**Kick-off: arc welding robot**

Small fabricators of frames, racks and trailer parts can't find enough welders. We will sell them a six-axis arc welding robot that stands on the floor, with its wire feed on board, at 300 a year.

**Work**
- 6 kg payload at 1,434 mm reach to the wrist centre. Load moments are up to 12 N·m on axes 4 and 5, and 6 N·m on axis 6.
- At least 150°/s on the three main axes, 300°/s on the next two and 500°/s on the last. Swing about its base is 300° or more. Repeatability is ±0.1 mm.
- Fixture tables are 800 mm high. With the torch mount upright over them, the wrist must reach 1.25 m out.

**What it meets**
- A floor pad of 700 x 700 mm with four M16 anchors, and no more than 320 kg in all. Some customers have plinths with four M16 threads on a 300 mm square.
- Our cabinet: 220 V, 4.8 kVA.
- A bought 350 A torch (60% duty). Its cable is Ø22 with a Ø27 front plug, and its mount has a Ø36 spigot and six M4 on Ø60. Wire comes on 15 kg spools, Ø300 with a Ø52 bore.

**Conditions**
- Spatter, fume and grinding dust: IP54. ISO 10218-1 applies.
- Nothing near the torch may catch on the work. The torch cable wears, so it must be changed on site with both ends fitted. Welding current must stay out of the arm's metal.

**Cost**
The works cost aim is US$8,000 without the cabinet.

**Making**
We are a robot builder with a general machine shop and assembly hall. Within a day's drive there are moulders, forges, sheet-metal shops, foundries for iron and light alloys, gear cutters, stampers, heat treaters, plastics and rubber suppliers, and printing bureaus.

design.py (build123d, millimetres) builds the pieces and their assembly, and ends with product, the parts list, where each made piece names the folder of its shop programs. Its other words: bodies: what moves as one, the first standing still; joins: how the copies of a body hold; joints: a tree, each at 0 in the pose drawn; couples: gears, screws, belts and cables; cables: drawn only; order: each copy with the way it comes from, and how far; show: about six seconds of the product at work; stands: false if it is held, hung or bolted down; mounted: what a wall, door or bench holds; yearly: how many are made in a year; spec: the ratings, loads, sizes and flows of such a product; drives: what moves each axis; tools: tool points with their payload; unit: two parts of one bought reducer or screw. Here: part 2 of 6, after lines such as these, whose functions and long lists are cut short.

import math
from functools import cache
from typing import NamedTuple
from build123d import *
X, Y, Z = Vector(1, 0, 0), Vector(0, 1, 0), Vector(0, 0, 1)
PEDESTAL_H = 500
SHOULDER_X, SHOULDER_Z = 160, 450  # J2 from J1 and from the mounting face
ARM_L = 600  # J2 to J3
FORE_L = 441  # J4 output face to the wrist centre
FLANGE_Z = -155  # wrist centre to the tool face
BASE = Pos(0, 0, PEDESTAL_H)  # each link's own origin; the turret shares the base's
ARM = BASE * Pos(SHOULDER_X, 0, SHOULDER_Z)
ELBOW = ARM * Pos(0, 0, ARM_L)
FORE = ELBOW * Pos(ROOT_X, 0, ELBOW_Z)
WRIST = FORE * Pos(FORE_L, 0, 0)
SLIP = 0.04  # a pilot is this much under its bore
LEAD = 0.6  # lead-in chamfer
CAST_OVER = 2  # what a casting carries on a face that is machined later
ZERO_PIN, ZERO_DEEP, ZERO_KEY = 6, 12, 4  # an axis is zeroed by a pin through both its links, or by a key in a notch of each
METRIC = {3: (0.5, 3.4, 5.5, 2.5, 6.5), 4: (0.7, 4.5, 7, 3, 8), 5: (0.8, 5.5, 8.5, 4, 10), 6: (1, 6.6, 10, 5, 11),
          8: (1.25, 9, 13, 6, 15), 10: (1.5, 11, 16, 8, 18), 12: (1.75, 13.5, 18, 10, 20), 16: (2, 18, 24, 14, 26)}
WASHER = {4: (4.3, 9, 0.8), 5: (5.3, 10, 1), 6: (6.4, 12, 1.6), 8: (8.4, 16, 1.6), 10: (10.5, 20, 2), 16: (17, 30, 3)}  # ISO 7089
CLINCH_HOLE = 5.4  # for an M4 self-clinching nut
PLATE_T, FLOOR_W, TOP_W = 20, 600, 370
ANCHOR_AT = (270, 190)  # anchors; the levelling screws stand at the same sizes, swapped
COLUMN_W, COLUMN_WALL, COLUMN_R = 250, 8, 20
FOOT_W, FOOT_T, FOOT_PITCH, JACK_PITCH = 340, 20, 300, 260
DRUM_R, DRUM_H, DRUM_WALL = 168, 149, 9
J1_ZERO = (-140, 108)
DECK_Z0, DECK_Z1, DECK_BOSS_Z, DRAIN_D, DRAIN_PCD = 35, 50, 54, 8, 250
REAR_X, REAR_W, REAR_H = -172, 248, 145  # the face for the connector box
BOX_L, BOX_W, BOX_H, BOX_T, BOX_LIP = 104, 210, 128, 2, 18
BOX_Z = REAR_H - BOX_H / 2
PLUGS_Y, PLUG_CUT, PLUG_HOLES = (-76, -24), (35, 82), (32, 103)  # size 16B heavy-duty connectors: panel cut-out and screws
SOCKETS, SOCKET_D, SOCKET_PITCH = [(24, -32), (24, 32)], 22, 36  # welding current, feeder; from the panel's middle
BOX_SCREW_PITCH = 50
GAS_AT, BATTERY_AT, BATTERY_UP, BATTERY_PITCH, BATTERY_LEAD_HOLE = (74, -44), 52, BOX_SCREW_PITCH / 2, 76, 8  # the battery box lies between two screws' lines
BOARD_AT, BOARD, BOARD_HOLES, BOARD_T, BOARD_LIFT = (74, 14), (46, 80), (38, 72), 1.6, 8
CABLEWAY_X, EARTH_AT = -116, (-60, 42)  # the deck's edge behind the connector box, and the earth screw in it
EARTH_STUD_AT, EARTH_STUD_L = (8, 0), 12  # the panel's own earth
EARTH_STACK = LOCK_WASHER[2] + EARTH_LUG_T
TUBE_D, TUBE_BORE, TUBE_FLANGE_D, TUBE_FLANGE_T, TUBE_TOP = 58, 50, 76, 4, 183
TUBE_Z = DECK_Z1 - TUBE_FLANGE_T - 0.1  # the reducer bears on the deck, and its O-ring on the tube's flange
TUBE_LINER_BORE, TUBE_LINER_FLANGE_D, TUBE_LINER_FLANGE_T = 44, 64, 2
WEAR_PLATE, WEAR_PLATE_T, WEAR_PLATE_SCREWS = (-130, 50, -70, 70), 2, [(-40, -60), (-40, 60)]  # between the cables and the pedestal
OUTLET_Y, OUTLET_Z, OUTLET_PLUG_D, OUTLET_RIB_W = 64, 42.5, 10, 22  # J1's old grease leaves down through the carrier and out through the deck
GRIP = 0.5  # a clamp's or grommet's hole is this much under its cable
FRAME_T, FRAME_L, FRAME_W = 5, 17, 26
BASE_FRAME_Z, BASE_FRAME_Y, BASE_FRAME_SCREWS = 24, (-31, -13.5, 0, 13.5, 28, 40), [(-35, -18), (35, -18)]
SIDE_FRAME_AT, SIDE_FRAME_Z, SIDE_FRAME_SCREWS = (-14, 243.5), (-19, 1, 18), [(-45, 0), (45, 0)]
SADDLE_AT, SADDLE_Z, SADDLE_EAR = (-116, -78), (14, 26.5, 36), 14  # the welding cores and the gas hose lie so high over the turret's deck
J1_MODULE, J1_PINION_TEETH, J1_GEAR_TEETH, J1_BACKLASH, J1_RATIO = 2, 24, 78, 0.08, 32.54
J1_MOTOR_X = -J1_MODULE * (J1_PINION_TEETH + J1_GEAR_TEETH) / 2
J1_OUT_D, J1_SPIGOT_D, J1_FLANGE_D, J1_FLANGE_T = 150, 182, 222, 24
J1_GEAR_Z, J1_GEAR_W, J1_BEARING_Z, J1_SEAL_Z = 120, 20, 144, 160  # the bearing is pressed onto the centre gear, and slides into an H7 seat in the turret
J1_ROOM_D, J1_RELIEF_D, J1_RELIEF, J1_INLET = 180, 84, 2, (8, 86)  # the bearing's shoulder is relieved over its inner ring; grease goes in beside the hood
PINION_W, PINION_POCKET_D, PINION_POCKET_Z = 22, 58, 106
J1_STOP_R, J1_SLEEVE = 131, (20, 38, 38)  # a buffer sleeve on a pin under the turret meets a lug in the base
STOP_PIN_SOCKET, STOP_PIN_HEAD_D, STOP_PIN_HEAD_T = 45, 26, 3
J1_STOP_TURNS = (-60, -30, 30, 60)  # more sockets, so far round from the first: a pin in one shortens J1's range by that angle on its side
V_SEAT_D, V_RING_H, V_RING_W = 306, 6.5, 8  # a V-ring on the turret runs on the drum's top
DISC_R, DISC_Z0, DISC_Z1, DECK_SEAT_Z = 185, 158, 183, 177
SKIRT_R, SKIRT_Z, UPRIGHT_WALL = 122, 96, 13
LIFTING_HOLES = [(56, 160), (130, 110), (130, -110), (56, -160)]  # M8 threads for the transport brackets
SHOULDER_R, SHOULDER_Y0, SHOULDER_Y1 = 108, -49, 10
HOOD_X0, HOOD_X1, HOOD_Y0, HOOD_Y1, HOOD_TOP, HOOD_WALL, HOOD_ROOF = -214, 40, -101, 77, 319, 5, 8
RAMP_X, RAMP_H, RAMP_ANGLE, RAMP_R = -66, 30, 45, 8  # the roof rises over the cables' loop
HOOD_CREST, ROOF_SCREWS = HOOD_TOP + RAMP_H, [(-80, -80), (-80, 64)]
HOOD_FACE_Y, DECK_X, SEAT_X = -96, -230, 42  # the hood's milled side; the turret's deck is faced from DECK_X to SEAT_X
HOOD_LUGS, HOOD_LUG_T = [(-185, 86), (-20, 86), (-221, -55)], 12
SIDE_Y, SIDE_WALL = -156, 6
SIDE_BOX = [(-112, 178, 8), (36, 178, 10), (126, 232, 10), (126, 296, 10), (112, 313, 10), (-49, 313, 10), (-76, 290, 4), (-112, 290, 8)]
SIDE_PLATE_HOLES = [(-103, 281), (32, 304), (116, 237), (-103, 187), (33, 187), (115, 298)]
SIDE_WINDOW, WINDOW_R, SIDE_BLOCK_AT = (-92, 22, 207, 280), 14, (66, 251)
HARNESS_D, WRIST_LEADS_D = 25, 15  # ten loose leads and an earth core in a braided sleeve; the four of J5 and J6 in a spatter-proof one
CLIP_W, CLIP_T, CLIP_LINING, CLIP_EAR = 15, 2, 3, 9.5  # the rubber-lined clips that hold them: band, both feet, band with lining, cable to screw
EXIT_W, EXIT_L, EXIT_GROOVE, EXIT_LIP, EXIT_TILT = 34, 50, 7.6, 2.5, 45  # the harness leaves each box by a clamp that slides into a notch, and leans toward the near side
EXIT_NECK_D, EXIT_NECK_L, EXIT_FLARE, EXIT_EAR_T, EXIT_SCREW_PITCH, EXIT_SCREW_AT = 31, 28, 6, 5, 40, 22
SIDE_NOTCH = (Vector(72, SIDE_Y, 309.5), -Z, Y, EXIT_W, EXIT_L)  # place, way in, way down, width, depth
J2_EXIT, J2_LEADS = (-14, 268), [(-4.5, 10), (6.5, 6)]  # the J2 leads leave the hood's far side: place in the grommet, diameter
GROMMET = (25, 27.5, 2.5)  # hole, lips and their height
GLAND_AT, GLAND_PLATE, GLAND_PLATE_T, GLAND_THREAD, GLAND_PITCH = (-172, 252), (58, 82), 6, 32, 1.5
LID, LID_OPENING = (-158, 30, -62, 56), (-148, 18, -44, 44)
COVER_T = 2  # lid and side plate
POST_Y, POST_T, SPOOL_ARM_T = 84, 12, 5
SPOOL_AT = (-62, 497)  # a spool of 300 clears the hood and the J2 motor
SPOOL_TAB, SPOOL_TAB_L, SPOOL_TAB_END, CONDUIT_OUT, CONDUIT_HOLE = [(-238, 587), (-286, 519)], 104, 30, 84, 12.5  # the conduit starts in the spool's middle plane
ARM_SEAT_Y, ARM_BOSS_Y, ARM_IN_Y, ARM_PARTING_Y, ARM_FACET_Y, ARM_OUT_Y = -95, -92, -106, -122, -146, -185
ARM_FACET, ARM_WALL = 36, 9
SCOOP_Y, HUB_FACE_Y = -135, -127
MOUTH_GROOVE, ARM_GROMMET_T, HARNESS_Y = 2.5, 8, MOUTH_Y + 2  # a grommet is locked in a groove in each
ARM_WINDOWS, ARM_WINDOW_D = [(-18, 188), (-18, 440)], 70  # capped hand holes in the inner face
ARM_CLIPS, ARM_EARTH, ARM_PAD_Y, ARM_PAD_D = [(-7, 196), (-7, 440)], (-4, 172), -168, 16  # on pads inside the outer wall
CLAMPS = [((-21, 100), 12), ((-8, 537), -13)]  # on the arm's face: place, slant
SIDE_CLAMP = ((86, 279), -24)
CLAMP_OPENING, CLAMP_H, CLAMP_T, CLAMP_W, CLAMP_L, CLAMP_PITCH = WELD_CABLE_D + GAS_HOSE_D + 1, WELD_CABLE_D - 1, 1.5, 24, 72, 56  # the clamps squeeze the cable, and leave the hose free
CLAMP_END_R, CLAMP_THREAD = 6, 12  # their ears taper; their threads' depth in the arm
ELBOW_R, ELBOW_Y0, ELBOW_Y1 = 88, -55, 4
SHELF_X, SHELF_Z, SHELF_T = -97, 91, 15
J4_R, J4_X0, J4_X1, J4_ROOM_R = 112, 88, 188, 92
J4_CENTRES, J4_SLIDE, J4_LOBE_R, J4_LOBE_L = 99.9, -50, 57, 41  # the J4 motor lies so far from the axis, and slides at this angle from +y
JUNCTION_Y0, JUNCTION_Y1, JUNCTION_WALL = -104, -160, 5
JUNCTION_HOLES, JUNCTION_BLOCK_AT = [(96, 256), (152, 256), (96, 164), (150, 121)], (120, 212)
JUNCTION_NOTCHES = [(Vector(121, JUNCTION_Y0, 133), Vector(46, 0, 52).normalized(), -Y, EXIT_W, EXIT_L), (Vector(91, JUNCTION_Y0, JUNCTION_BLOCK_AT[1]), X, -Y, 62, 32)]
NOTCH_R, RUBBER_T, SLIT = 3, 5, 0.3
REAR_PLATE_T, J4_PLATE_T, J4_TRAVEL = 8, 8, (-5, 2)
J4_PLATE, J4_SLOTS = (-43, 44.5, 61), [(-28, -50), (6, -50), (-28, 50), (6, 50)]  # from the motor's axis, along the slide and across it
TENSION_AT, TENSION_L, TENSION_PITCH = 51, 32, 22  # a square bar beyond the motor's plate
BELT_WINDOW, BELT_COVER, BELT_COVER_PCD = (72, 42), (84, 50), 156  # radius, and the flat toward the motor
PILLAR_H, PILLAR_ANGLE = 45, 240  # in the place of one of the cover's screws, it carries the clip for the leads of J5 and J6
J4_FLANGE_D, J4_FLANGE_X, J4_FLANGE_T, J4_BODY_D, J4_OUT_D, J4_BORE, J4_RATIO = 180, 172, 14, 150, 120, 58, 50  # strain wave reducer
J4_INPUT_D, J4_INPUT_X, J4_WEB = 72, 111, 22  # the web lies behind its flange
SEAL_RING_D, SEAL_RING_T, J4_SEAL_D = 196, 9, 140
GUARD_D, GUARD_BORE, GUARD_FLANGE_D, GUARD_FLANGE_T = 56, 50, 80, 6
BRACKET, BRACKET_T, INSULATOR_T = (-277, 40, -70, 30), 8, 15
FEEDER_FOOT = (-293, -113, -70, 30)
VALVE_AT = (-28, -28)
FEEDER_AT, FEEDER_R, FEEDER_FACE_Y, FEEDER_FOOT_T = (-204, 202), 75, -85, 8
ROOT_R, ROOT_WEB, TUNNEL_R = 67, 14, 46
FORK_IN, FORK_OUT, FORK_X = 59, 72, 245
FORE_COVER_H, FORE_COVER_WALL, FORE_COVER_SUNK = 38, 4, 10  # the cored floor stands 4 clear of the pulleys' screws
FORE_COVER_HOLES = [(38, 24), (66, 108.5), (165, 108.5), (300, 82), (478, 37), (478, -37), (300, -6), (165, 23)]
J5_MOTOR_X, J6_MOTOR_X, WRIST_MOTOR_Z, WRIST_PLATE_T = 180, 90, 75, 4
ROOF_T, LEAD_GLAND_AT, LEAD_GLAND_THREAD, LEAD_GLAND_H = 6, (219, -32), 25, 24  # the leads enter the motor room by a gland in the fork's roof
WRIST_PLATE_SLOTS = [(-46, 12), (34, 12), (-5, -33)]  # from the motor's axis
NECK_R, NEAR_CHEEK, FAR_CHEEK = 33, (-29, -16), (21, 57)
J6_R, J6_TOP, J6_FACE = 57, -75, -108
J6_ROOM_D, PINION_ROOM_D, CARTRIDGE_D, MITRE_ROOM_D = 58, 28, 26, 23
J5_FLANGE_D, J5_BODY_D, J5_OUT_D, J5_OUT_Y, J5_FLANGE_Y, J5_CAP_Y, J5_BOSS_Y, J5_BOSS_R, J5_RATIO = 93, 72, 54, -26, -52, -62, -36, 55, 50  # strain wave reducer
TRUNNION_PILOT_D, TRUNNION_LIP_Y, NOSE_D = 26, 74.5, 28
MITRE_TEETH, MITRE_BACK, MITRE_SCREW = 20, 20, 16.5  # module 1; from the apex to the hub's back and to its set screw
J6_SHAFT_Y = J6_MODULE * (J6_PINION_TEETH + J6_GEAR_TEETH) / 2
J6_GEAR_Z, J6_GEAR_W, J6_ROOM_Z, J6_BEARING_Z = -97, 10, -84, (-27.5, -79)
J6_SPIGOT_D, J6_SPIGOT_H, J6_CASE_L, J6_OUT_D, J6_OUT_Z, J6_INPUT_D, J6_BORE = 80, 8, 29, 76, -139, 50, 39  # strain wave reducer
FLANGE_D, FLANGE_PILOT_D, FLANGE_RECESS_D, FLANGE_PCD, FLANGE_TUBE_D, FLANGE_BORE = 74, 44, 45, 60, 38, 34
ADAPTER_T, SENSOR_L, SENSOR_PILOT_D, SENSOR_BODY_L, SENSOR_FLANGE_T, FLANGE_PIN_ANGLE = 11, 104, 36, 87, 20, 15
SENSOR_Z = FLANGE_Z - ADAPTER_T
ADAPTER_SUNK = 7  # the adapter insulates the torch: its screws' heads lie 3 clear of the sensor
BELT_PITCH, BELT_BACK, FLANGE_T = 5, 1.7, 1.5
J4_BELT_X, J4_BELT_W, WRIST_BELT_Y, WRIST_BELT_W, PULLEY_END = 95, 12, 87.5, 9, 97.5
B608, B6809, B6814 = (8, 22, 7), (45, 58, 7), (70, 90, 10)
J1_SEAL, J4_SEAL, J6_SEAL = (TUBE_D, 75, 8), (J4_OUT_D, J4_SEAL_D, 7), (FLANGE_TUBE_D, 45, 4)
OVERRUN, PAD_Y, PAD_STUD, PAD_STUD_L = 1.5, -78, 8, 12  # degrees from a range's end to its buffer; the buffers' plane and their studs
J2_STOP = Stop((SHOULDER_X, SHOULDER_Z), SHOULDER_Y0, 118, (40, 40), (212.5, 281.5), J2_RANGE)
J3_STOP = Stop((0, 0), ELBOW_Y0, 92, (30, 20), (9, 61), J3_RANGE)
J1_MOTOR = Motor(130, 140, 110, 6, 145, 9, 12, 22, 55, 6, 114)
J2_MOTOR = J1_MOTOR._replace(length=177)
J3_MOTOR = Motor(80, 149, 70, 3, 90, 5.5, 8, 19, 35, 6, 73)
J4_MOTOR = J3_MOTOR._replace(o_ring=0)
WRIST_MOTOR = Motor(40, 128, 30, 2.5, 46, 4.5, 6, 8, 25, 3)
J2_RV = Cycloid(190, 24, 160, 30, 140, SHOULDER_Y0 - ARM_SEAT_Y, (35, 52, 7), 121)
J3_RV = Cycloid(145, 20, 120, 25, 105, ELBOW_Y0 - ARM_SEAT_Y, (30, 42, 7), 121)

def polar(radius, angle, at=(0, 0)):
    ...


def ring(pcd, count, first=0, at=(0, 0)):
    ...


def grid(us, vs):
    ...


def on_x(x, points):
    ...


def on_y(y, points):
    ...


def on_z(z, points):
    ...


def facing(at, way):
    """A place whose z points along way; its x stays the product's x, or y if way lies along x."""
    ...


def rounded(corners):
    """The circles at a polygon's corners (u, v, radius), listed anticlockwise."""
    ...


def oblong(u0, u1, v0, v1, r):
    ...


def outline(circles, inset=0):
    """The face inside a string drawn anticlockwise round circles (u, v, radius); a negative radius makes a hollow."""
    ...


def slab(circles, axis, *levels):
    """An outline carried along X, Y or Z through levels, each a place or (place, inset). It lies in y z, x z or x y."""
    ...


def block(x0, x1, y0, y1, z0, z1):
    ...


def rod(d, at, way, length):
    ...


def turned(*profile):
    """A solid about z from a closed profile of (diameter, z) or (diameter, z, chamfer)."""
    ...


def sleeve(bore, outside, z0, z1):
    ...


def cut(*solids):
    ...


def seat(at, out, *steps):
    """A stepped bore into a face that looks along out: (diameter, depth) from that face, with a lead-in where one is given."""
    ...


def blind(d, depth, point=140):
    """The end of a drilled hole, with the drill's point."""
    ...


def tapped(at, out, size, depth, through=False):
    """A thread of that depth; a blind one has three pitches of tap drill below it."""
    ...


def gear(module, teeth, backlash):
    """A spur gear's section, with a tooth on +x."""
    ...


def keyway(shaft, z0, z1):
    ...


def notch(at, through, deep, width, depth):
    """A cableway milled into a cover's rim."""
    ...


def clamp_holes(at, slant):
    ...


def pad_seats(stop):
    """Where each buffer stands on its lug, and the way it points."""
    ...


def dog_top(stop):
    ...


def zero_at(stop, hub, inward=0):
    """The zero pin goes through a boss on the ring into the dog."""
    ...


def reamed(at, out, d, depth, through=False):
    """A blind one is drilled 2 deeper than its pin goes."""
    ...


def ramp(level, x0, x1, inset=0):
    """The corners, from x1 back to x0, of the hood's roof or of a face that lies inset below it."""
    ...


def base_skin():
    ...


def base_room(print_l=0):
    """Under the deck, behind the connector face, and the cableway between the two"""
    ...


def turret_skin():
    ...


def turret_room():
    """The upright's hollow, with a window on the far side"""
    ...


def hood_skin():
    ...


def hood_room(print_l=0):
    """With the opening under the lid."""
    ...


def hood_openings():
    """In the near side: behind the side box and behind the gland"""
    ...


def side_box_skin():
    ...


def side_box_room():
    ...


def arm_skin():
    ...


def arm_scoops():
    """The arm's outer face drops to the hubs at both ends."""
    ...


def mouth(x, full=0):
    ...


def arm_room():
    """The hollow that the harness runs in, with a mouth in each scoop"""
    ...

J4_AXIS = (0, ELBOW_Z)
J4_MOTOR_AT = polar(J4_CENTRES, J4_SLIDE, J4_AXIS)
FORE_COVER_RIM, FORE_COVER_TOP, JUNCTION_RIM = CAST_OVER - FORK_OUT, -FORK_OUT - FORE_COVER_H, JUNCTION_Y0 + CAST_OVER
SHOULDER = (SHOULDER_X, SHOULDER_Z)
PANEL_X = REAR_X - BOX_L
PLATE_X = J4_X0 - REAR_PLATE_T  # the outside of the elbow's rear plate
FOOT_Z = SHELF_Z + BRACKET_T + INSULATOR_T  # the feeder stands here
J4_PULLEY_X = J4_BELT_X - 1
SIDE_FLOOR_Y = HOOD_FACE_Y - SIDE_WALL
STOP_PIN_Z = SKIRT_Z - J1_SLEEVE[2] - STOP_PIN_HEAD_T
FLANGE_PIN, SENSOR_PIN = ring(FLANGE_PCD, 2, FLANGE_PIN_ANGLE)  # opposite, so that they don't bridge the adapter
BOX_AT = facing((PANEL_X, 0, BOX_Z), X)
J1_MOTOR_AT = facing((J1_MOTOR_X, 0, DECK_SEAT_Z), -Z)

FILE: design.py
J2_AT = facing((SHOULDER_X, SHOULDER_Y0, SHOULDER_Z), -Y)
J2_MOTOR_AT = facing((SHOULDER_X, SHOULDER_Y1, SHOULDER_Z), -Y)
J3_AT = facing((0, ELBOW_Y0, 0), -Y)
J3_MOTOR_AT = facing((0, ELBOW_Y1, 0), -Y)
J4_AT = facing((0, *J4_AXIS), X)
J4_MOTOR_PLACE = facing((PLATE_X - J4_PLATE_T, *J4_MOTOR_AT), X) * Rot(0, 0, J4_SLIDE)
BELT_COVER_AT = J4_AT * Pos(0, 0, PLATE_X - COVER_T) * Rot(0, 0, J4_SLIDE)
J5_MOTOR_AT = facing((J5_MOTOR_X, -FORK_OUT, WRIST_MOTOR_Z), -Y)
J6_MOTOR_AT = Location(Plane((J6_MOTOR_X, FORK_OUT, WRIST_MOTOR_Z), x_dir=-X, z_dir=Y))
J5_AT = facing((0, 0, 0), -Y)
TRUNNION_AT = facing((0, 0, 0), Y)
CROSS_AT = TRUNNION_AT * Rot(0, 0, 90)
PINION_AT = facing((0, J6_SHAFT_Y, 0), -Z) * Rot(0, 0, 180 / MITRE_TEETH - 90)
LID_AT = Pos(0, 0, HOOD_TOP)
GROMMET_AT = facing((J2_EXIT[0], HOOD_Y1 - HOOD_WALL - 1.9, J2_EXIT[1]), Vector(0, 1, 0.02))
SIDE_EXIT_AT, JUNCTION_EXIT_AT = [Location(Plane(at + deep * (depth / 2), x_dir=Y.cross(through), z_dir=-through)) for at, through, deep, _, depth in (SIDE_NOTCH, JUNCTION_NOTCHES[0])]
EXIT_SPLIT = Rot(90 - EXIT_TILT, 0, 0)  # a harness clamp's halves meet on its x y, and the harness leaves along its y
LEAD_GROMMET_AT = Location(Plane(JUNCTION_NOTCHES[1][0] - X * (RUBBER_T / 2), x_dir=-Y, z_dir=X))
LEAD_GLAND_PLACE = facing((*LEAD_GLAND_AT, TUNNEL_R + 1), -Z)
OUTLET_PLUG_AT = Vector(0, DRUM_R - 1, OUTLET_Z)
BASE_FRAME_AT = facing((CABLEWAY_X, 0, BASE_FRAME_Z), -X)
SIDE_FRAME_PLACE = Location(Plane((SIDE_FRAME_AT[0], SIDE_FLOOR_Y, SIDE_FRAME_AT[1]), x_dir=-Z, z_dir=-Y))
SADDLE_PLACE = Pos(*SADDLE_AT, DECK_SEAT_Z)
ARM_CLIPS_AT = [facing(at, Y) * Rot(0, 0, 180) for at in on_y(ARM_PAD_Y, ARM_CLIPS)]  # a clip's origin is under its screw, and its loop lies on +x
PILLAR_AT = polar(BELT_COVER_PCD / 2, PILLAR_ANGLE)
LEAD_CLIP_AT = Location(Plane((BELT_COVER_AT * Pos(*PILLAR_AT, -PILLAR_H)).position, x_dir=Z, z_dir=-X))
SIDE_PLATE_AT = facing((0, SIDE_Y, 0), -Y)
GLAND_PLATE_AT = facing((GLAND_AT[0], HOOD_FACE_Y, GLAND_AT[1]), -Y)
POST_AT = facing((0, POST_Y + POST_T, 0), -Y)
SPOOL_ARM_AT = facing((0, POST_Y, 0), -Y)
BRACKET_AT = Pos(0, 0, SHELF_Z)
INSULATOR_AT = Pos(0, 0, SHELF_Z + BRACKET_T)
SPOOL_FOLD = Plane((*((a + b) / 2 for a, b in zip(*SPOOL_TAB)), 0), x_dir=(SPOOL_TAB[1][1] - SPOOL_TAB[0][1], SPOOL_TAB[0][0] - SPOOL_TAB[1][0], 0), z_dir=Z)
CONDUIT_AT = SPOOL_ARM_AT * Location(SPOOL_FOLD) * facing((2 * SPOOL_ARM_T, 0, -CONDUIT_OUT), X)


class Screws(NamedTuple):
    """A set of equal screws, in its link's coordinates: their heads bear at the points and look along out; grip is what lies between there and the thread."""
    link: Location
    size: int
    length: float
    grip: float
    out: Vector
    at: list
    kind: str = "Screw"
    sunk: float = 0
    washer: bool = False

    @property
    def lift(self):
        return WASHER[self.size][2] if self.washer else 0

    @property
    def counterbore(self):
        return WASHER[self.size][1] + 1 if self.washer else METRIC[self.size][4]

    @property
    def depth(self):
        """Of the thread that takes them."""
        return math.ceil(2 * (self.length - self.grip - self.lift + 2 * METRIC[self.size][0])) / 2


def screws_on(link, place, size, length, grip, z, points, way=1, **more):
    """Screws given in a unit's own coordinates, with their heads on its level z, looking up (1) or down (-1)."""
    out = (Location((0, 0, 0), place.orientation) * Pos(0, 0, way)).position
    return Screws(link, size, length, grip, out, [(place * Pos(u, v, z)).position for u, v in points], **more)


def motor_screws(link, place, motor, size, length, which=(0, 1, 2, 3)):
    return screws_on(link, place, size, length, motor.flange, -motor.flange, [ring(motor.pcd, 4, 45)[k] for k in which], -1)


def about(at, pitch):
    return grid((at[0] - pitch[0] / 2, at[0] + pitch[0] / 2), (at[1] - pitch[1] / 2, at[1] + pitch[1] / 2))


def pair(at, pitch, angle=0):
    return ring(pitch, 2, angle, at)


CENTRE = [(0, 0)]
BLOCK_PITCH, BLOCK_EAR, BLOCK_W, BLOCK_L, BLOCK_DUCT = 70, 3, 60, 32, 16  # the harness's plug blocks
SCREWS = {  # all but the levelling and earth screws go in with thread locker
    "levelling": Screws(Pos(), 16, 40, 40 - PLATE_T, Z, on_z(40, about((0, 0), (2 * ANCHOR_AT[1], 2 * ANCHOR_AT[0]))), "Bolt"),
    "wear plate": Screws(BASE, 4, 10, WEAR_PLATE_T, Z, on_z(WEAR_PLATE_T, WEAR_PLATE_SCREWS), "Button screw"),
    "feet": Screws(BASE, 16, 40, FOOT_T, Z, on_z(FOOT_T, about((0, 0), (FOOT_PITCH, FOOT_PITCH))), "Bolt", washer=True),
    "box": screws_on(BASE, BOX_AT, 5, 12, BOX_T, BOX_L - BOX_T, grid((-BOX_W / 2 - 10, BOX_W / 2 + 10), (-BOX_SCREW_PITCH, 0, BOX_SCREW_PITCH)), -1),
    "plugs": screws_on(BASE, BOX_AT, 4, 10, 4 + BOX_T, -4, [p for y in PLUGS_Y for p in about((y, 0), PLUG_HOLES)], -1),
    "sockets": screws_on(BASE, BOX_AT, 4, 10, 4 + BOX_T, -4, [p for at in SOCKETS for p in pair(at, SOCKET_PITCH, 90)], -1),
    "board": screws_on(BASE, BOX_AT, 3, 6, BOARD_T, BOARD_LIFT + BOARD_T, about(BOARD_AT, BOARD_HOLES)),
    "battery": Screws(BASE, 4, 10, 4 + BOX_T, Y, on_y(BOX_W / 2 + 4, pair((PANEL_X + BATTERY_AT, BOX_Z + BATTERY_UP), BATTERY_PITCH))),
    "earth": Screws(BASE, 5, 10, EARTH_STACK, -X, on_x(CABLEWAY_X - EARTH_STACK, [EARTH_AT]), "Bright screw"),
    "base frame": screws_on(BASE, BASE_FRAME_AT, 5, 14, FRAME_T, FRAME_T, BASE_FRAME_SCREWS),
    "J1 stop": Screws(BASE, 6, 90, SKIRT_Z + STOP_PIN_SOCKET - STOP_PIN_Z - 7, -Z, on_z(STOP_PIN_Z + 7, [(0, -J1_STOP_R)]), sunk=7),
    "J1 carrier": Screws(BASE, 10, 35, DECK_Z1 - DECK_Z0, -Z, on_z(DECK_Z0, ring(115, 8, 22.5))),
    "J1 case": Screws(BASE, 10, 50, J1_FLANGE_T, -Z, on_z(SKIRT_Z - J1_FLANGE_T, ring(204, 8, 22.5))),
    "J1 motor front": motor_screws(BASE, J1_MOTOR_AT, J1_MOTOR, 8, 25, (0, 3)),
    "J1 motor rear": motor_screws(BASE, J1_MOTOR_AT, J1_MOTOR, 8, 25, (1, 2)),
    "J1 pinion": screws_on(BASE, J1_MOTOR_AT, 6, 16, 6, DECK_SEAT_Z - J1_GEAR_Z + 4, CENTRE),
    "hood": Screws(BASE, 6, 20, HOOD_LUG_T, Z, on_z(DECK_SEAT_Z + HOOD_LUG_T, HOOD_LUGS)),
    "roof": Screws(BASE, 8, 12, 0, Z, on_z(HOOD_TOP, ROOF_SCREWS)),  # they blank two threads for accessories
    "lid rear": screws_on(BASE, LID_AT, 4, 10, COVER_T, COVER_T, grid((LID[0] + 7,), (LID[2] + 7, LID[3] - 7)), kind="Button screw"),
    "lid front": screws_on(BASE, LID_AT, 4, 10, COVER_T, RAMP_H + COVER_T, grid((LID[1] - 7,), (LID[2] + 7, LID[3] - 7)), kind="Button screw"),
    "saddle": screws_on(BASE, SADDLE_PLACE, 4, 12, BLOCK_EAR, BLOCK_EAR, [(SADDLE_EAR, 0)]),
    "side box": Screws(BASE, 5, 14, SIDE_WALL, -Y, on_y(SIDE_FLOOR_Y, [(-80, 195), (10, 195), (-35, 294), (10, 294)])),
    "side block": Screws(BASE, 4, 8, BLOCK_EAR, -Y, on_y(SIDE_FLOOR_Y - BLOCK_EAR, pair(SIDE_BLOCK_AT, BLOCK_PITCH))),
    "side frame": screws_on(BASE, SIDE_FRAME_PLACE, 4, 10, FRAME_T, FRAME_T, SIDE_FRAME_SCREWS),
    "side exit": screws_on(BASE, SIDE_EXIT_AT * EXIT_SPLIT, 4, 16, 2 * EXIT_EAR_T, EXIT_EAR_T, pair((0, EXIT_SCREW_AT), EXIT_SCREW_PITCH)),
    "side plate": screws_on(BASE, SIDE_PLATE_AT, 4, 10, COVER_T, COVER_T, SIDE_PLATE_HOLES, kind="Button screw"),
    "side clamp": screws_on(BASE, SIDE_PLATE_AT, 4, 8, CLAMP_T + COVER_T, COVER_T + CLAMP_T, clamp_holes(*SIDE_CLAMP), kind="Button screw"),
    "gland plate": screws_on(BASE, GLAND_PLATE_AT, 4, 12, GLAND_PLATE_T, GLAND_PLATE_T, about((0, 0), (42, 66)), kind="Button screw"),
    "post": screws_on(BASE, POST_AT, 10, 30, POST_T, 0, [(58, 203), (58, 272)], -1),
    "spool arm": screws_on(BASE, SPOOL_ARM_AT, 6, 14, SPOOL_ARM_T, SPOOL_ARM_T, [(-55, 535), (-70, 473), (-10, 489)], kind="Bright screw"),
    "spool hub": screws_on(BASE, SPOOL_ARM_AT, 10, 30, SPOOL_ARM_T + POST_T, SPOOL_ARM_T, [SPOOL_AT]),
    "J2 case": screws_on(BASE, J2_AT, 8, 40, J2_RV.flange_t, J2_RV.flange_t, ring(175, 16, 11.25)),
    "J2 motor": motor_screws(BASE, J2_MOTOR_AT, J2_MOTOR, 8, 25),
    "J2 input": screws_on(BASE, J2_MOTOR_AT, 6, 50, 38, J2_MOTOR.shaft_l + 38, CENTRE),
    "J2 output": Screws(ARM, 10, 35, ARM_SEAT_Y - HUB_FACE_Y - 13, -Y, on_y(HUB_FACE_Y + 13, ring(104, 12, 15)), sunk=13, washer=True),
    "J3 output": Screws(ARM, 8, 35, ARM_SEAT_Y - HUB_FACE_Y - 10, -Y, on_y(HUB_FACE_Y + 10, ring(72, 12, 15, (0, ARM_L))), sunk=10, washer=True),
    "arm clips": Screws(ARM, 5, 10, CLIP_T, Y, on_y(ARM_PAD_Y + CLIP_T, ARM_CLIPS)),
    "arm earth": Screws(ARM, 5, 10, EARTH_STACK, Y, on_y(ARM_PAD_Y + EARTH_STACK, [ARM_EARTH]), "Bright screw"),
    "arm clamps": Screws(ARM, 4, 10, CLAMP_T, -Y, on_y(ARM_OUT_Y - CLAMP_T, [p for clamp in CLAMPS for p in clamp_holes(*clamp)]), "Button screw"),
    "J3 case": screws_on(ELBOW, J3_AT, 6, 35, J3_RV.flange_t, J3_RV.flange_t, ring(133, 16, 11.25)),
    "J3 motor": motor_screws(ELBOW, J3_MOTOR_AT, J3_MOTOR, 5, 20),
    "J3 input": screws_on(ELBOW, J3_MOTOR_AT, 6, 60, 48, J3_MOTOR.shaft_l + 48, CENTRE),
    "J4 case": screws_on(ELBOW, J4_AT, 6, 35, J4_FLANGE_T + SEAL_RING_T, J4_FLANGE_X + J4_FLANGE_T + SEAL_RING_T, ring(166, 12, 15)),
    "J4 pulley": screws_on(ELBOW, J4_AT, 3, 20, J4_INPUT_X - J4_PULLEY_X - 4, J4_PULLEY_X + 4, ring(65, 6), -1),
    "rear plate": screws_on(ELBOW, J4_AT, 5, 16, REAR_PLATE_T, PLATE_X, [polar(J4_R - 10, J4_SLIDE + a) for a in range(45, 316, 54)], -1),
    "belt cover": screws_on(ELBOW, BELT_COVER_AT, 4, 8, COVER_T, 0, [polar(BELT_COVER_PCD / 2, a) for a in range(60, 360, 60) if a != PILLAR_ANGLE], -1),
    "pillar": screws_on(ELBOW, BELT_COVER_AT, 4, 8, COVER_T, 0, [PILLAR_AT], -1, kind="Pillar"),
    "lead clip": screws_on(ELBOW, LEAD_CLIP_AT, 4, 8, CLIP_T, CLIP_T, CENTRE),
    "guard tube": screws_on(ELBOW, BELT_COVER_AT, 4, 12, GUARD_FLANGE_T + COVER_T, -GUARD_FLANGE_T, ring(68, 4, 45), -1),
    "J4 motor": motor_screws(ELBOW, J4_MOTOR_PLACE, J4_MOTOR, 5, 14),
    "J4 plate": screws_on(ELBOW, J4_MOTOR_PLACE, 5, 16, J4_PLATE_T, 0, J4_SLOTS, -1, washer=True),
    "tension block": screws_on(ELBOW, J4_MOTOR_PLACE, 4, 14, J4_PLATE_T, 0, pair((TENSION_AT, 0), TENSION_PITCH, 90), -1),

    "tension": screws_on(ELBOW, J4_MOTOR_PLACE * facing((TENSION_AT + J4_PLATE_T / 2, 0, J4_PLATE_T / 2), X), 4, 16, TENSION_AT + J4_PLATE_T / 2 - J4_PLATE[1], 0, CENTRE),
    "J4 motor pulley": screws_on(ELBOW, J4_MOTOR_PLACE, 6, 16, 4, J4_MOTOR.shaft_l + 4, CENTRE),
    "junction": Screws(ELBOW, 4, 65, JUNCTION_Y0 - JUNCTION_Y1, -Y, on_y(JUNCTION_Y1, JUNCTION_HOLES), "Bright screw"),
    "junction exit": screws_on(ELBOW, JUNCTION_EXIT_AT * EXIT_SPLIT, 4, 16, 2 * EXIT_EAR_T, EXIT_EAR_T, pair((0, EXIT_SCREW_AT), EXIT_SCREW_PITCH)),
    "junction block": Screws(ELBOW, 4, 8, BLOCK_EAR, -Y, on_y(JUNCTION_Y0 - BLOCK_EAR, pair(JUNCTION_BLOCK_AT, BLOCK_PITCH, 90))),
    "bracket rear": screws_on(ELBOW, BRACKET_AT, 8, 20, BRACKET_T, BRACKET_T, grid((-80,), (-40, -12))),
    "bracket front": screws_on(ELBOW, BRACKET_AT, 8, 20, BRACKET_T, BRACKET_T, grid((24,), (-40, -12))),
    "insulator": screws_on(ELBOW, BRACKET_AT, 6, 20, BRACKET_T, 0, grid((-260, -140), (-50, 10)), -1),
    "feeder": Screws(ELBOW, 6, 20, FEEDER_FOOT_T, Z, on_z(FOOT_Z + FEEDER_FOOT_T, grid((FEEDER_FOOT[0] + 7, FEEDER_FOOT[1] - 7), (-60, 21)))),
    "valve": screws_on(ELBOW, BRACKET_AT, 4, 10, 3, BRACKET_T + 3, pair(VALVE_AT, 46)),
    "J4 output": Screws(FORE, 6, 25, ROOT_WEB, X, on_x(ROOT_WEB, [polar(78 / 2, a) for a in range(-135, 136, 30)]), washer=True),  # none lies behind the J5 boss, so a straight driver reaches all ten
    "J5 motor": motor_screws(FORE, J5_MOTOR_AT, WRIST_MOTOR, 4, 10, (0, 2)),
    "J6 motor": motor_screws(FORE, J6_MOTOR_AT, WRIST_MOTOR, 4, 10, (0, 2)),
    "J5 plate": screws_on(FORE, J5_MOTOR_AT, 4, 12, WRIST_PLATE_T, WRIST_PLATE_T, WRIST_PLATE_SLOTS, washer=True),
    "J6 plate": screws_on(FORE, J6_MOTOR_AT, 4, 12, WRIST_PLATE_T, WRIST_PLATE_T, WRIST_PLATE_SLOTS, washer=True),
    "J5 motor pulley": screws_on(FORE, J5_MOTOR_AT, 3, 8, 2, PULLEY_END + FLANGE_T - FORK_OUT, CENTRE),
    "J6 motor pulley": screws_on(FORE, J6_MOTOR_AT, 3, 8, 2, PULLEY_END + FLANGE_T - FORK_OUT, CENTRE),
    "J5 case": Screws(FORE, 5, 30, FORK_OUT + J5_FLANGE_Y, -Y, on_y(-FORK_OUT, ring(82, 8, 22.5, (FORE_L, 0)))),
    "near cover": Screws(FORE, 4, 35, FORE_COVER_H - FORE_COVER_SUNK, -Y, on_y(FORE_COVER_TOP + FORE_COVER_SUNK, FORE_COVER_HOLES), sunk=FORE_COVER_SUNK),
    "far cover": Screws(FORE, 4, 35, FORE_COVER_H - FORE_COVER_SUNK, Y, on_y(-FORE_COVER_TOP - FORE_COVER_SUNK, FORE_COVER_HOLES), sunk=FORE_COVER_SUNK),
    "J5 pulley": screws_on(WRIST, J5_AT, 3, 8, 2, PULLEY_END + FLANGE_T, CENTRE),
    "J6 pulley": screws_on(WRIST, CROSS_AT, 3, 8, 2, PULLEY_END + FLANGE_T, CENTRE),
    "J5 output": screws_on(WRIST, J5_AT, 5, 20, 10, 10 - J5_OUT_Y, ring(34, 8, 22.5)),
    "trunnion": screws_on(WRIST, TRUNNION_AT, 4, 25, TRUNNION_LIP_Y - FAR_CHEEK[1], TRUNNION_LIP_Y, ring(36, 4, 45)),
    "J6 case": Screws(WRIST, 4, 40, J6_CASE_L, -Z, on_z(J6_FACE - J6_CASE_L, ring(102, 8, 22.5))),
    "tool flange": Screws(WRIST, 4, 20, J6_OUT_Z - FLANGE_Z - 5, -Z, on_z(FLANGE_Z + 5, ring(FLANGE_PCD, 6)), sunk=5),
    "adapter": Screws(WRIST, 4, 12, ADAPTER_T - ADAPTER_SUNK, -Z, on_z(SENSOR_Z + ADAPTER_SUNK, ring(FLANGE_PCD, 6, 30)), sunk=ADAPTER_SUNK),
    "sensor": Screws(WRIST, 4, 30, SENSOR_FLANGE_T, -Z, on_z(SENSOR_Z - SENSOR_FLANGE_T, ring(FLANGE_PCD, 6)), sunk=SENSOR_BODY_L - SENSOR_FLANGE_T),
}
CLINCHED = ("plugs", "sockets", "battery", "side clamp", "guard tube")  # these have self-clinching nuts behind their sheet
NUTTED = ("side exit", "junction exit")  # and these have plain nuts

# Dowels (link, diameter, length, the way from the piece they are pressed into to the second, their middles on the joint face)
DOWELS = {
    "feet": (BASE, 10, 24, Z, on_z(0, [(FOOT_PITCH / 2, 122), (FOOT_PITCH / 2, -122)])),
    "J1": (BASE, 8, 16, -Z, on_z(DECK_Z1, [(0, -57.5)])),
    "J2": (ARM, 8, 16, -Y, on_y(ARM_SEAT_Y, [(32, 0)])),
    "J3": (ARM, 5, 12, -Y, on_y(ARM_SEAT_Y, [(21, ARM_L)])),
    "J4": (FORE, 5, 12, -X, on_x(0, [(-39, 0)])),
    "J5": (WRIST, 4, 10, Y, on_y(J5_OUT_Y, [(22, 0)])),
    "J6": (WRIST, 4, 10, Z, on_z(J6_OUT_Z, [FLANGE_PIN])),
    "adapter": (WRIST, 4, 10, Z, on_z(FLANGE_Z, [FLANGE_PIN])),
    "sensor": (WRIST, 4, 10, -Z, on_z(SENSOR_Z, [SENSOR_PIN])),
}
# Beside a pilot the dowel is a diamond pin, which only clocks the joint: it is set with its relief along this line to the pilot's axis
DIAMONDS = {"J1": Y, "J2": X, "J3": X, "J4": Y, "J5": X, **dict.fromkeys(("J6", "adapter", "sensor"), Vector(*FLANGE_PIN))}
O_CORD, O_GROOVE = 2, (2.7, 1.55)  # O-rings: cord; groove width and depth
O_RINGS = {"J1": 64, "J2": 40, "J3": 26, "J5": 64, "trunnion": 27, "J6": 48, "Outlet": 9}  # bores
THIN_CORD, TRUNNION_GROOVE = 1, (29.7, 0.75)  # the trunnion's
SPIGOT_RING = 4.5  # from a reducer's flange to the O-ring on its spigot

# Grease ports: J1's inlet, one on each side of J2 and J3, and two to the wrist's gears (link, the way out, length, mouths)
PORT_D, PORT_PITCH, PORT_THREAD, PLUG_L = 8, 1, 12, 8
PORTS = {
    "J1": (BASE, Z, DECK_SEAT_Z - J1_BEARING_Z + 1, on_z(DECK_SEAT_Z, [J1_INLET])),
    "J2": (BASE, Y, SHOULDER_Y1 - SHOULDER_Y0 - J2_RV.rear - 1, on_y(SHOULDER_Y1, [(SHOULDER_X, SHOULDER_Z + 73)])),
    "arm": (ARM, -Y, ARM_SEAT_Y - HUB_FACE_Y, on_y(HUB_FACE_Y, [(0, 0), (0, ARM_L)])),
    "J3": (ELBOW, Y, ELBOW_Y1 - ELBOW_Y0 - J3_RV.rear - 1, on_y(ELBOW_Y1, [(50, 0)])),
    "mitre": (WRIST, Z, NECK_R - TRUNNION_PILOT_D / 2 + 1, on_z(NECK_R, [(0, 44)])),
    "J6": (WRIST, X, J6_R - J6_ROOM_D / 2 + 1, on_x(J6_R, [(0, J6_GEAR_Z + J6_GEAR_W / 2)])),
}


def clear(name, place=Pos()):
    """Cuts the clearance holes and counterbores of a set of screws in the piece that lies at place."""
    s = SCREWS[name]
    cut(*[place.inverse() * seat(at + s.out * s.sunk, s.out, *([(s.counterbore, s.sunk)] if s.sunk else []), (METRIC[s.size][1], s.sunk + s.grip)) for at in s.at])


def tap(name, place=Pos(), through=0, depth=0):
    """Cuts their threads, blind or through that thickness."""
    s = SCREWS[name]
    cut(*[place.inverse() * tapped(at - s.out * s.grip, s.out, s.size, through or depth or s.depth, through) for at in s.at])


def clinch_holes(name, place, thickness):
    s = SCREWS[name]
    cut(*[place.inverse() * rod(CLINCH_HOLE, at - s.out * s.grip, s.out, thickness) for at in s.at])


def grease_ports(name):
    _, out, length, mouths = PORTS[name]
    cut(*[seat(at, out, (PORT_D, PORT_THREAD), (PORT_D - PORT_PITCH, length)) for at in mouths])


def dowel_holes(name, second, place=Pos(), through=0):
    """Reamed holes in the piece that comes first or second; blind ones go 2 past the dowel."""
    _, d, length, way, points = DOWELS[name]
    cut(*[place.inverse() * reamed(at, -way if second else way, d, through or length / 2, through) for at in points])


def pad_threads(stop):
    cut(*[tapped(at, out, PAD_STUD, PAD_STUD_L + 3) for at, out in pad_seats(stop)])


def zero_hole(stop):
    cut(reamed(on_y(0, [zero_at(stop, stop.hub)])[0], Y, ZERO_PIN, CAST_OVER - stop.face, True))


def o_groove(bore, z, into):
    width, depth = O_GROOVE
    return sleeve(bore + O_CORD - width, bore + O_CORD + width, *sorted((z, z + into * depth)))


def spigot_groove(spigot, z):
    return sleeve(spigot - 2 * O_GROOVE[1], spigot, z - O_GROOVE[0] / 2, z + O_GROOVE[0] / 2)


def slot(at, angle, width, play=2):
    return [(*p, width / 2) for p in pair(at, 2 * play, angle)]


# ======== Pedestal and base ========

def make_floor_plate():
    with BuildPart() as plate:
        with BuildSketch():
            RectangleRounded(FLOOR_W, FLOOR_W, 6)
        extrude(amount=PLATE_T)
        with Locations(Plane.XY.offset(PLATE_T)), GridLocations(2 * ANCHOR_AT[0], 2 * ANCHOR_AT[1], 2, 2):
            Hole(METRIC[16][1] / 2)
        tap("levelling", through=PLATE_T)
    return plate.part


def make_column():
    with BuildPart() as column:
        with BuildSketch():
            RectangleRounded(COLUMN_W, COLUMN_W, COLUMN_R)
            RectangleRounded(COLUMN_W - 2 * COLUMN_WALL, COLUMN_W - 2 * COLUMN_WALL, COLUMN_R - COLUMN_WALL, mode=Mode.SUBTRACT)
        extrude(amount=PEDESTAL_H - 2 * PLATE_T)
    return column.part


def make_top_plate():
    place = Pos(0, 0, -PLATE_T)
    with BuildPart() as plate:
        with BuildSketch():
            RectangleRounded(TOP_W, TOP_W, 6)
            Circle(30, mode=Mode.SUBTRACT)  # vents the column
        extrude(amount=PLATE_T)
        tap("feet", place, PLATE_T)
        dowel_holes("feet", False, place, PLATE_T)
        tap("wear plate", place)
    return plate.part


def make_wear_plate():
    """Keeps the lines through J1 off the pedestal's steel"""
    with BuildPart() as plate:
        extrude(outline(oblong(*WEAR_PLATE, 10)), WEAR_PLATE_T, dir=Z)
        clear("wear plate")
    return plate.part


FOOT_SPOT_D, DECK_SPOT_D = 32, 138
OUTLET_D, OUTLET_BORE, OUTLET_L = PORT_D - PORT_PITCH, OUTLET_PLUG_D - PORT_PITCH, OUTLET_PLUG_AT.Y - OUTLET_Y


def make_base():
    """Four holes of 18 on a 300 square and four M10 jacking holes are the mounting face."""
    with BuildPart() as base:
        add(base_skin())
        cut(base_room())
        cut(block(-200, 200, -200, 200, -10, 0), block(-200, 200, -200, 200, DRUM_H, DRUM_H + 10))
        cut(block(-200, REAR_X, -200, 200, -10, DRUM_H))
        cut(rod(DECK_SPOT_D, (0, 0, DECK_Z0), -Z, 5), rod(J1_OUT_D + 26, (0, 0, DECK_BOSS_Z), Z, 5))
        cut(seat((0, 0, DECK_BOSS_Z), Z, (J1_OUT_D, DECK_BOSS_Z - DECK_Z1, LEAD), (TUBE_FLANGE_D, DECK_BOSS_Z - TUBE_Z, LEAD),
                 (TUBE_LINER_FLANGE_D, DECK_BOSS_Z - TUBE_Z + TUBE_LINER_FLANGE_T), (TUBE_D, DECK_BOSS_Z - DECK_Z0)))
        cut(seat((0, 0, DECK_Z0), -Z, (TUBE_D, 4, 3)))
        cut(*[rod(FOOT_SPOT_D, at, Z, 5) for at in SCREWS["feet"].at])
        cut(*[tapped(at, -Z, 10, FOOT_T + CAST_OVER, True) for at in on_z(0, about((0, 0), (JACK_PITCH, FOOT_PITCH)))])
        cut(*[rod(DRAIN_D, at, -Z, DECK_Z1) for at in on_z(DECK_Z1, ring(DRAIN_PCD, 4, 45))])
        cut(facing((0, OUTLET_Y, DECK_Z1), Z) * turned((0, 0), (OUTLET_D, 0), *blind(OUTLET_D, DECK_Z1 - OUTLET_Z)))
        cut(seat(OUTLET_PLUG_AT, Y, (OUTLET_PLUG_D, PORT_THREAD)), facing(OUTLET_PLUG_AT, Y) * turned((0, 0), (OUTLET_BORE, 0), *blind(OUTLET_BORE, OUTLET_L, 118)))
        clear("feet")
        clear("J1 carrier")
        tap("box")
        tap("earth")
        tap("base frame")
        cut(reamed((*J1_ZERO, REAR_H), Z, ZERO_PIN, ZERO_DEEP))
        dowel_holes("feet", True)
        dowel_holes("J1", True, through=DECK_Z1 - DECK_Z0)
    return base.part


BOX_BEND = 2 * BOX_T  # outside radius


def panel_openings():
    with BuildSketch(mode=Mode.PRIVATE) as openings:
        with Locations([(y, 0) for y in PLUGS_Y]):
            RectangleRounded(*PLUG_CUT, 2)
        with Locations(SOCKETS):
            Circle(SOCKET_D / 2)
        with Locations(GAS_AT):
            Circle(6.1)
        with Locations(about(BOARD_AT, BOARD_HOLES)):
            Circle(2.1)  # self-clinching standoffs
        with Locations(EARTH_STUD_AT):
            Circle(2.5)  # self-clinching stud M5
    return openings.sketch


def make_connector_box():
    """Its panel lies on z = 0, and its open side is at z = BOX_L."""
    w, h, t, r = BOX_W / 2, BOX_H / 2 - BOX_T, BOX_T, BOX_BEND
    half = [(w, 0, r), (w, BOX_L - t, r - t), (w + BOX_LIP, BOX_L - t, 0), (w + BOX_LIP, BOX_L, 0), (w - t, BOX_L, r), (w - t, t, r - t)]
    hat = rounded([*half, *[(-u, v, radius) for u, v, radius in half[::-1]]])
    with BuildPart() as box:
        add(slab(hat, "Y", -h, h))
        extrude(panel_openings(), t, mode=Mode.SUBTRACT)
        cut(rod(BATTERY_LEAD_HOLE, (w, BATTERY_UP, BATTERY_AT), -X, t))
        clear("box", BOX_AT)
        for name in ("plugs", "sockets", "battery"):
            clinch_holes(name, BOX_AT, t)
    return box.part


@cache
def make_box_end():
    """Top and bottom of the connector box, seam welded to it; it stands out far enough to close the lips' bends."""
    half = BOX_W / 2 + BOX_T
    with BuildPart() as end:
        extrude(outline(rounded([(-half, 0, BOX_BEND), (half, 0, BOX_BEND), (half, BOX_L, 0), (-half, BOX_L, 0)])), BOX_T, dir=Z)
    return end.part


def make_battery_board():
    """Feeds the six encoders from the lithium cells through a fuse and a blocking diode, and bridges their change for seven minutes"""
    with BuildPart() as board:
        with BuildSketch():
            Rectangle(*BOARD)
            with GridLocations(*BOARD_HOLES, 2, 2):
                Circle(1.6, mode=Mode.SUBTRACT)
        extrude(amount=BOARD_T)
    return board.part


def make_cable_tube():
    """Leads the cables through J1; its flange is trapped under the reducer"""
    top, pilot = TUBE_TOP - DECK_Z1 + TUBE_FLANGE_T, TUBE_FLANGE_D - SLIP
    with BuildPart() as tube:
        add(turned((TUBE_BORE, 0, 1), (pilot, 0, 0.5), (pilot, TUBE_FLANGE_T), (TUBE_D, TUBE_FLANGE_T), (TUBE_D, top, 1), (TUBE_BORE, top, 1)))
    return tube.part


def make_tube_liner():
    """Keeps the cables off the steel, and flares at both ends; the tube traps its flange"""
    d, flange, t, top = TUBE_BORE - 0.1, TUBE_LINER_FLANGE_D - 0.2, TUBE_LINER_FLANGE_T - 0.1, TUBE_TOP + 4 - TUBE_Z + TUBE_LINER_FLANGE_T
    with BuildPart() as liner:
        add(turned((TUBE_LINER_BORE, 0, 2), (flange, 0), (flange, t), (d, t), (d, top, 0.4), (TUBE_LINER_BORE, top, 2)))
    return liner.part


def make_stop_pin():
    """Stands in a bored socket, which takes the blow; its screw only holds it up"""
    d, top = J1_SLEEVE[0] - 0.02, SKIRT_Z + STOP_PIN_SOCKET - STOP_PIN_Z
    with BuildPart() as pin:
        add(turned((0, 0), (STOP_PIN_HEAD_D, 0, LEAD), (STOP_PIN_HEAD_D, STOP_PIN_HEAD_T), (d, STOP_PIN_HEAD_T), (d, top, 1), (0, top)))
        clear("J1 stop", Pos(0, -J1_STOP_R, STOP_PIN_Z))
    return pin.part


# ======== Turret ========

def make_j1_pinion():
    """z runs from the motor shaft's shoulder"""
    length, width = DECK_SEAT_Z - J1_MOTOR.shoulder - J1_GEAR_Z + 1, PINION_W
    with BuildPart() as pinion:
        add(turned((0, 0), (36, 0, 1), (36, length - width), (0, length - width)))
        extrude(Plane.XY.offset(length - width) * gear(J1_MODULE, J1_PINION_TEETH, J1_BACKLASH), width, dir=Z)
        cut(seat((0, 0, 0), -Z, (J1_MOTOR.shaft, length, LEAD)), keyway(J1_MOTOR.shaft, 0, length))
    return pinion.part


def drive_bores(unit, motor, near, far):
    """The seats of a cycloidal reducer and, from the other side, of its motor and oil seal."""
    cut(seat(near, -Y, (unit.spigot, unit.rear + 1, 1)),
        seat(far, Y, (motor.pilot, motor.pilot_h + 0.5, LEAD), (unit.seal[1], motor.pilot_h + 4 + unit.seal[2], LEAD), (unit.seal[0] + 6, far.Y - near.Y)))


MOTOR_FACE_DEEP = 18  # the J2 motor's face is sunk into the upright


def make_turret():
    near, far = on_y(SHOULDER_Y0, [SHOULDER])[0], on_y(SHOULDER_Y1, [SHOULDER])[0]
    with BuildPart() as turret:
        add(turret_skin())
        cut(turret_room(), block(-260, SEAT_X, -200, 200, DECK_SEAT_Z, 200), block(-150, 150, -150, 150, SKIRT_Z - 10, SKIRT_Z))
        cut(rod(J2_RV.flange + 4, near, -Y, 5), rod(2 * SHOULDER_R + 6, far, Y, MOTOR_FACE_DEEP), block(40, 80, POST_Y, POST_Y + 5, DISC_Z1 + 1, 300))
        cut(seat((0, 0, SKIRT_Z), -Z, (J1_SPIGOT_D, 10, 1), (J1_ROOM_D, J1_BEARING_Z - SKIRT_Z - 1), (B6814[1], J1_BEARING_Z + B6814[2] - SKIRT_Z, LEAD),
                 (J1_RELIEF_D, J1_BEARING_Z + B6814[2] + J1_RELIEF - SKIRT_Z), (J1_SEAL[1], J1_SEAL_Z + J1_SEAL[2] - SKIRT_Z, LEAD), (TUBE_D + 4, DECK_SEAT_Z - SKIRT_Z)))
        cut(seat((J1_MOTOR_X, 0, DECK_SEAT_Z), Z, (J1_MOTOR.pilot, J1_MOTOR.pilot_h + 0.5, LEAD), (PINION_POCKET_D, DECK_SEAT_Z - PINION_POCKET_Z)))
        drive_bores(J2_RV, J2_MOTOR, near, far)
        cut(sleeve(V_SEAT_D, V_SEAT_D + 20, DRUM_H - 5, DRUM_H + V_RING_W), seat((0, -J1_STOP_R, SKIRT_Z), -Z, (J1_SLEEVE[0], STOP_PIN_SOCKET, LEAD)))
        for name in ("J1 case", "J1 stop", "J1 motor front", "hood", "saddle", "post", "J2 case", "J2 motor"):
            tap(name)
        pad_threads(J2_STOP)
        zero_hole(J2_STOP)
        cut(reamed((*J1_ZERO, DECK_SEAT_Z), Z, ZERO_PIN, DECK_SEAT_Z - DISC_Z0, True))
        grease_ports("J1")
        grease_ports("J2")
        tap("J1 motor rear", through=DECK_SEAT_Z - DRUM_H - V_RING_W)
        cut(*[tapped(at, Z, 8, DISC_Z1 - DISC_Z0, True) for at in on_z(DISC_Z1, LIFTING_HOLES)])
        for turn in J1_STOP_TURNS:
            cut(Rot(0, 0, turn) * seat((0, -J1_STOP_R, SKIRT_Z), -Z, (J1_SLEEVE[0], STOP_PIN_SOCKET, LEAD)))
            tap("J1 stop", Rot(0, 0, -turn))
    return turret.part


def make_hood():
    with BuildPart() as hood:
        add(hood_skin())
        cut(hood_room(), *hood_openings())
        cut(block(-260, 60, -130, 130, 150, DECK_SEAT_Z), block(-260, 60, -130, HOOD_FACE_Y, 150, HOOD_CREST))
        cut(rod(GROMMET[0], on_y(HOOD_Y1, [J2_EXIT])[0], -Y, 12))
        clear("hood")
        for name in ("lid rear", "lid front", "roof"):
            tap(name, through=HOOD_ROOF)
        tap("side box", through=10)
        tap("gland plate", through=10)
    return hood.part


def make_lid():
    """Bent to follow the roof."""
    with BuildPart() as lid:
        add(slab(rounded([*ramp(0, *LID[:2])[::-1], *ramp(0, *LID[:2], -COVER_T)]), "Y", *LID[2:]))
        add(slab(oblong(*LID, 6), "Z", 0, RAMP_H + COVER_T), mode=Mode.INTERSECT)
        clear("lid rear", LID_AT)
        clear("lid front", LID_AT)
    return lid.part


def make_side_box():
    with BuildPart() as box:
        add(side_box_skin())
        cut(side_box_room())
        cut(slab(oblong(*SIDE_WINDOW, WINDOW_R), "Y", HOOD_FACE_Y - SIDE_WALL - 1, HOOD_FACE_Y + 1), notch(*SIDE_NOTCH))
        cut(block(-150, 150, SIDE_Y - 5, SIDE_Y, 150, 350), block(-150, 150, HOOD_FACE_Y, HOOD_FACE_Y + 5, 150, 350))
        clear("side box")
        tap("side plate")
        tap("side block", through=SIDE_WALL)
        tap("side frame", through=SIDE_WALL)
    return box.part


def make_side_plate():
    with BuildPart() as plate:
        extrude(outline(rounded(SIDE_BOX), 0.5), COVER_T)
        clear("side plate", SIDE_PLATE_AT)
        clinch_holes("side clamp", SIDE_PLATE_AT, COVER_T)
    return plate.part


def rubber_plate(circles, holes, thickness=RUBBER_T):
    """A grommet of sheet rubber, tight on each cable (u, v, diameter); the holes are slit to its edge, so that it opens round a finished harness."""
    with BuildPart() as plate:
        extrude(outline(circles), thickness, dir=Z)
        for u, v, d in holes:
            cut(rod(d - GRIP, (u, v, 0), Z, thickness), block(u - 100, u, v - SLIT / 2, v + SLIT / 2, 0, thickness))
    return plate.part


def harness_clamp(side):
    """The half on one side of the split. Two screws close the halves on the harness, and their lips take its pull into the box's wall, whose middle is z = 0"""
    half, groove, along_neck = EXIT_W / 2, EXIT_GROOVE / 2, EXIT_SPLIT * Rot(-90, 0, 90)
    top, lips, bore = groove + EXIT_LIP, EXIT_L / 2 - 2 * EXIT_LIP, HARNESS_D - GRIP
    with BuildPart() as clamp:
        add(along_neck * rod(EXIT_NECK_D, (0, 0, -EXIT_NECK_L), Z, 2 * EXIT_NECK_L))
        cut(block(-EXIT_L, EXIT_L, -EXIT_L, EXIT_L, -EXIT_L, groove))
        add(slab(oblong(-half, half, -EXIT_L / 2, EXIT_L / 2, NOTCH_R), "Z", -top, top))
        add([slab(oblong(-half - EXIT_LIP, half + EXIT_LIP, -lips, lips, 2), "Z", way * groove, way * top) for way in (-1, 1)])
        add(EXIT_SPLIT * slab(slot((0, EXIT_SCREW_AT), 0, 2 * EXIT_EAR_T, EXIT_SCREW_PITCH / 2), "Z", -EXIT_EAR_T, EXIT_EAR_T))
        cut(along_neck * turned((0, -EXIT_L), (bore, -EXIT_L), (bore, EXIT_NECK_L - EXIT_FLARE), (bore + EXIT_FLARE / 2, EXIT_NECK_L), (0, EXIT_NECK_L)))
        clear("side exit", SIDE_EXIT_AT)
        cut(EXIT_SPLIT * block(-EXIT_L, EXIT_L, -EXIT_L, EXIT_L, *sorted((0, -side * EXIT_L))))
    return clamp.part


@cache
def make_harness_seat():
    return harness_clamp(-1)


@cache
def make_harness_cap():
    return harness_clamp(1)


def make_gland_plate():
    with BuildPart() as plate:
        with BuildSketch():
            RectangleRounded(*GLAND_PLATE, 6)
            Circle(GLAND_THREAD / 2, mode=Mode.SUBTRACT)  # M32 x 1.5 for the cable gland
        extrude(amount=GLAND_PLATE_T)
        clear("gland plate", GLAND_PLATE_AT)
    return plate.part


def make_spool_post():
    with BuildPart() as post:
        extrude(outline(rounded([(42, 186, 5), (76, 186, 5), (76, 290, 10), (52, 305, 20), (14, 430, 20), (8, 520, 10), (-62, 552, 8), (-88, 462, 8), (-28, 440, 12)])), POST_T)
        clear("post", POST_AT)
        clear("spool hub", POST_AT)
        tap("spool arm", POST_AT, POST_T)
    return post.part

SPOOL_ARM = [(*SPOOL_TAB[1], 0), (-101, 474, 3), (-92, 430, 3), (-26, 433, 3), (26, 452, 3), (4, 558, 3), (-60, 551, 3), (-68, 548, 3), (*SPOOL_TAB[0], 0)]


def spool_tab(root, tip):
    """The folded end narrows from root to tip."""
    half = math.dist(*SPOOL_TAB) / 2
    return [(root, -half, 0), (tip, -SPOOL_TAB_END / 2, 0), (tip, SPOOL_TAB_END / 2, 0), (root, half, 0)]


def make_spool_arm():
    """Its end is folded to the spool's side and holds the wire conduit."""
    t, width = SPOOL_ARM_T, math.dist(*SPOOL_TAB)
    fold = rounded([(-1, 0, 0), (t, 0, t), (t, -2 * t, 0), (2 * t, -2 * t, 0), (2 * t, t, 2 * t), (-1, t, 0)])
    with BuildPart() as arm:
        extrude(outline(rounded(SPOOL_ARM)), t)
        add(SPOOL_FOLD * (slab(fold, "Y", -width / 2, width / 2) & block(0, 2 * t, -width, width, -SPOOL_TAB_L, t)))
        add(SPOOL_FOLD * (Rot(0, 90, 0) * slab(rounded(spool_tab(2 * t, SPOOL_TAB_L - t)), "Z", t, 2 * t)))
        cut(SPOOL_FOLD * rod(CONDUIT_HOLE, (t, 0, -CONDUIT_OUT), X, t))
        clear("spool arm", SPOOL_ARM_AT)
        clear("spool hub", SPOOL_ARM_AT)
    return arm.part


# ======== Lower arm ========

HOLD_DOWN = (15, 6)  # drilled recesses behind the grease ports, for the screws that hold the casting while its seats are cut


def make_lower_arm():
    with BuildPart() as arm:
        add(arm_skin())
        cut(*arm_scoops(), arm_room())
        for z, unit, stop in ((0, J2_RV, J2_STOP), (ARM_L, J3_RV, J3_STOP)):
            cut(rod(unit.output + 24, (0, ARM_BOSS_Y, z), Y, 5), seat((0, ARM_BOSS_Y, z), Y, (unit.output, ARM_BOSS_Y - ARM_SEAT_Y, LEAD)))
            cut(facing((0, ARM_SEAT_Y, z), Y) * turned((0, 0), (HOLD_DOWN[0], 0), *blind(*HOLD_DOWN, 118)), reamed(on_y(dog_top(stop), [zero_at(stop, (0, z))])[0], Y, ZERO_PIN, ZERO_DEEP))
        cut(*[rod(ARM_WINDOW_D, at, -Y, ARM_WALL + 1) for at in on_y(ARM_IN_Y, ARM_WINDOWS)])
        cut(*[rod(ARM_PAD_D + 4, at, Y, CAST_OVER) for at in on_y(ARM_PAD_Y, [*ARM_CLIPS, ARM_EARTH])])
        clear("J2 output")
        clear("J3 output")
        grease_ports("arm")
        tap("arm clamps", depth=CLAMP_THREAD)
        tap("arm clips")
        tap("arm earth")
        dowel_holes("J2", True)
        dowel_holes("J3", True)
    return arm.part


@cache
def make_arm_grommet():
    """It is coiled at its slit to go in, and opens into the mouth's groove"""
    return rubber_plate(mouth(0, MOUTH_GROOVE + 0.5), [(0, HARNESS_Y, HARNESS_D)], ARM_GROMMET_T)
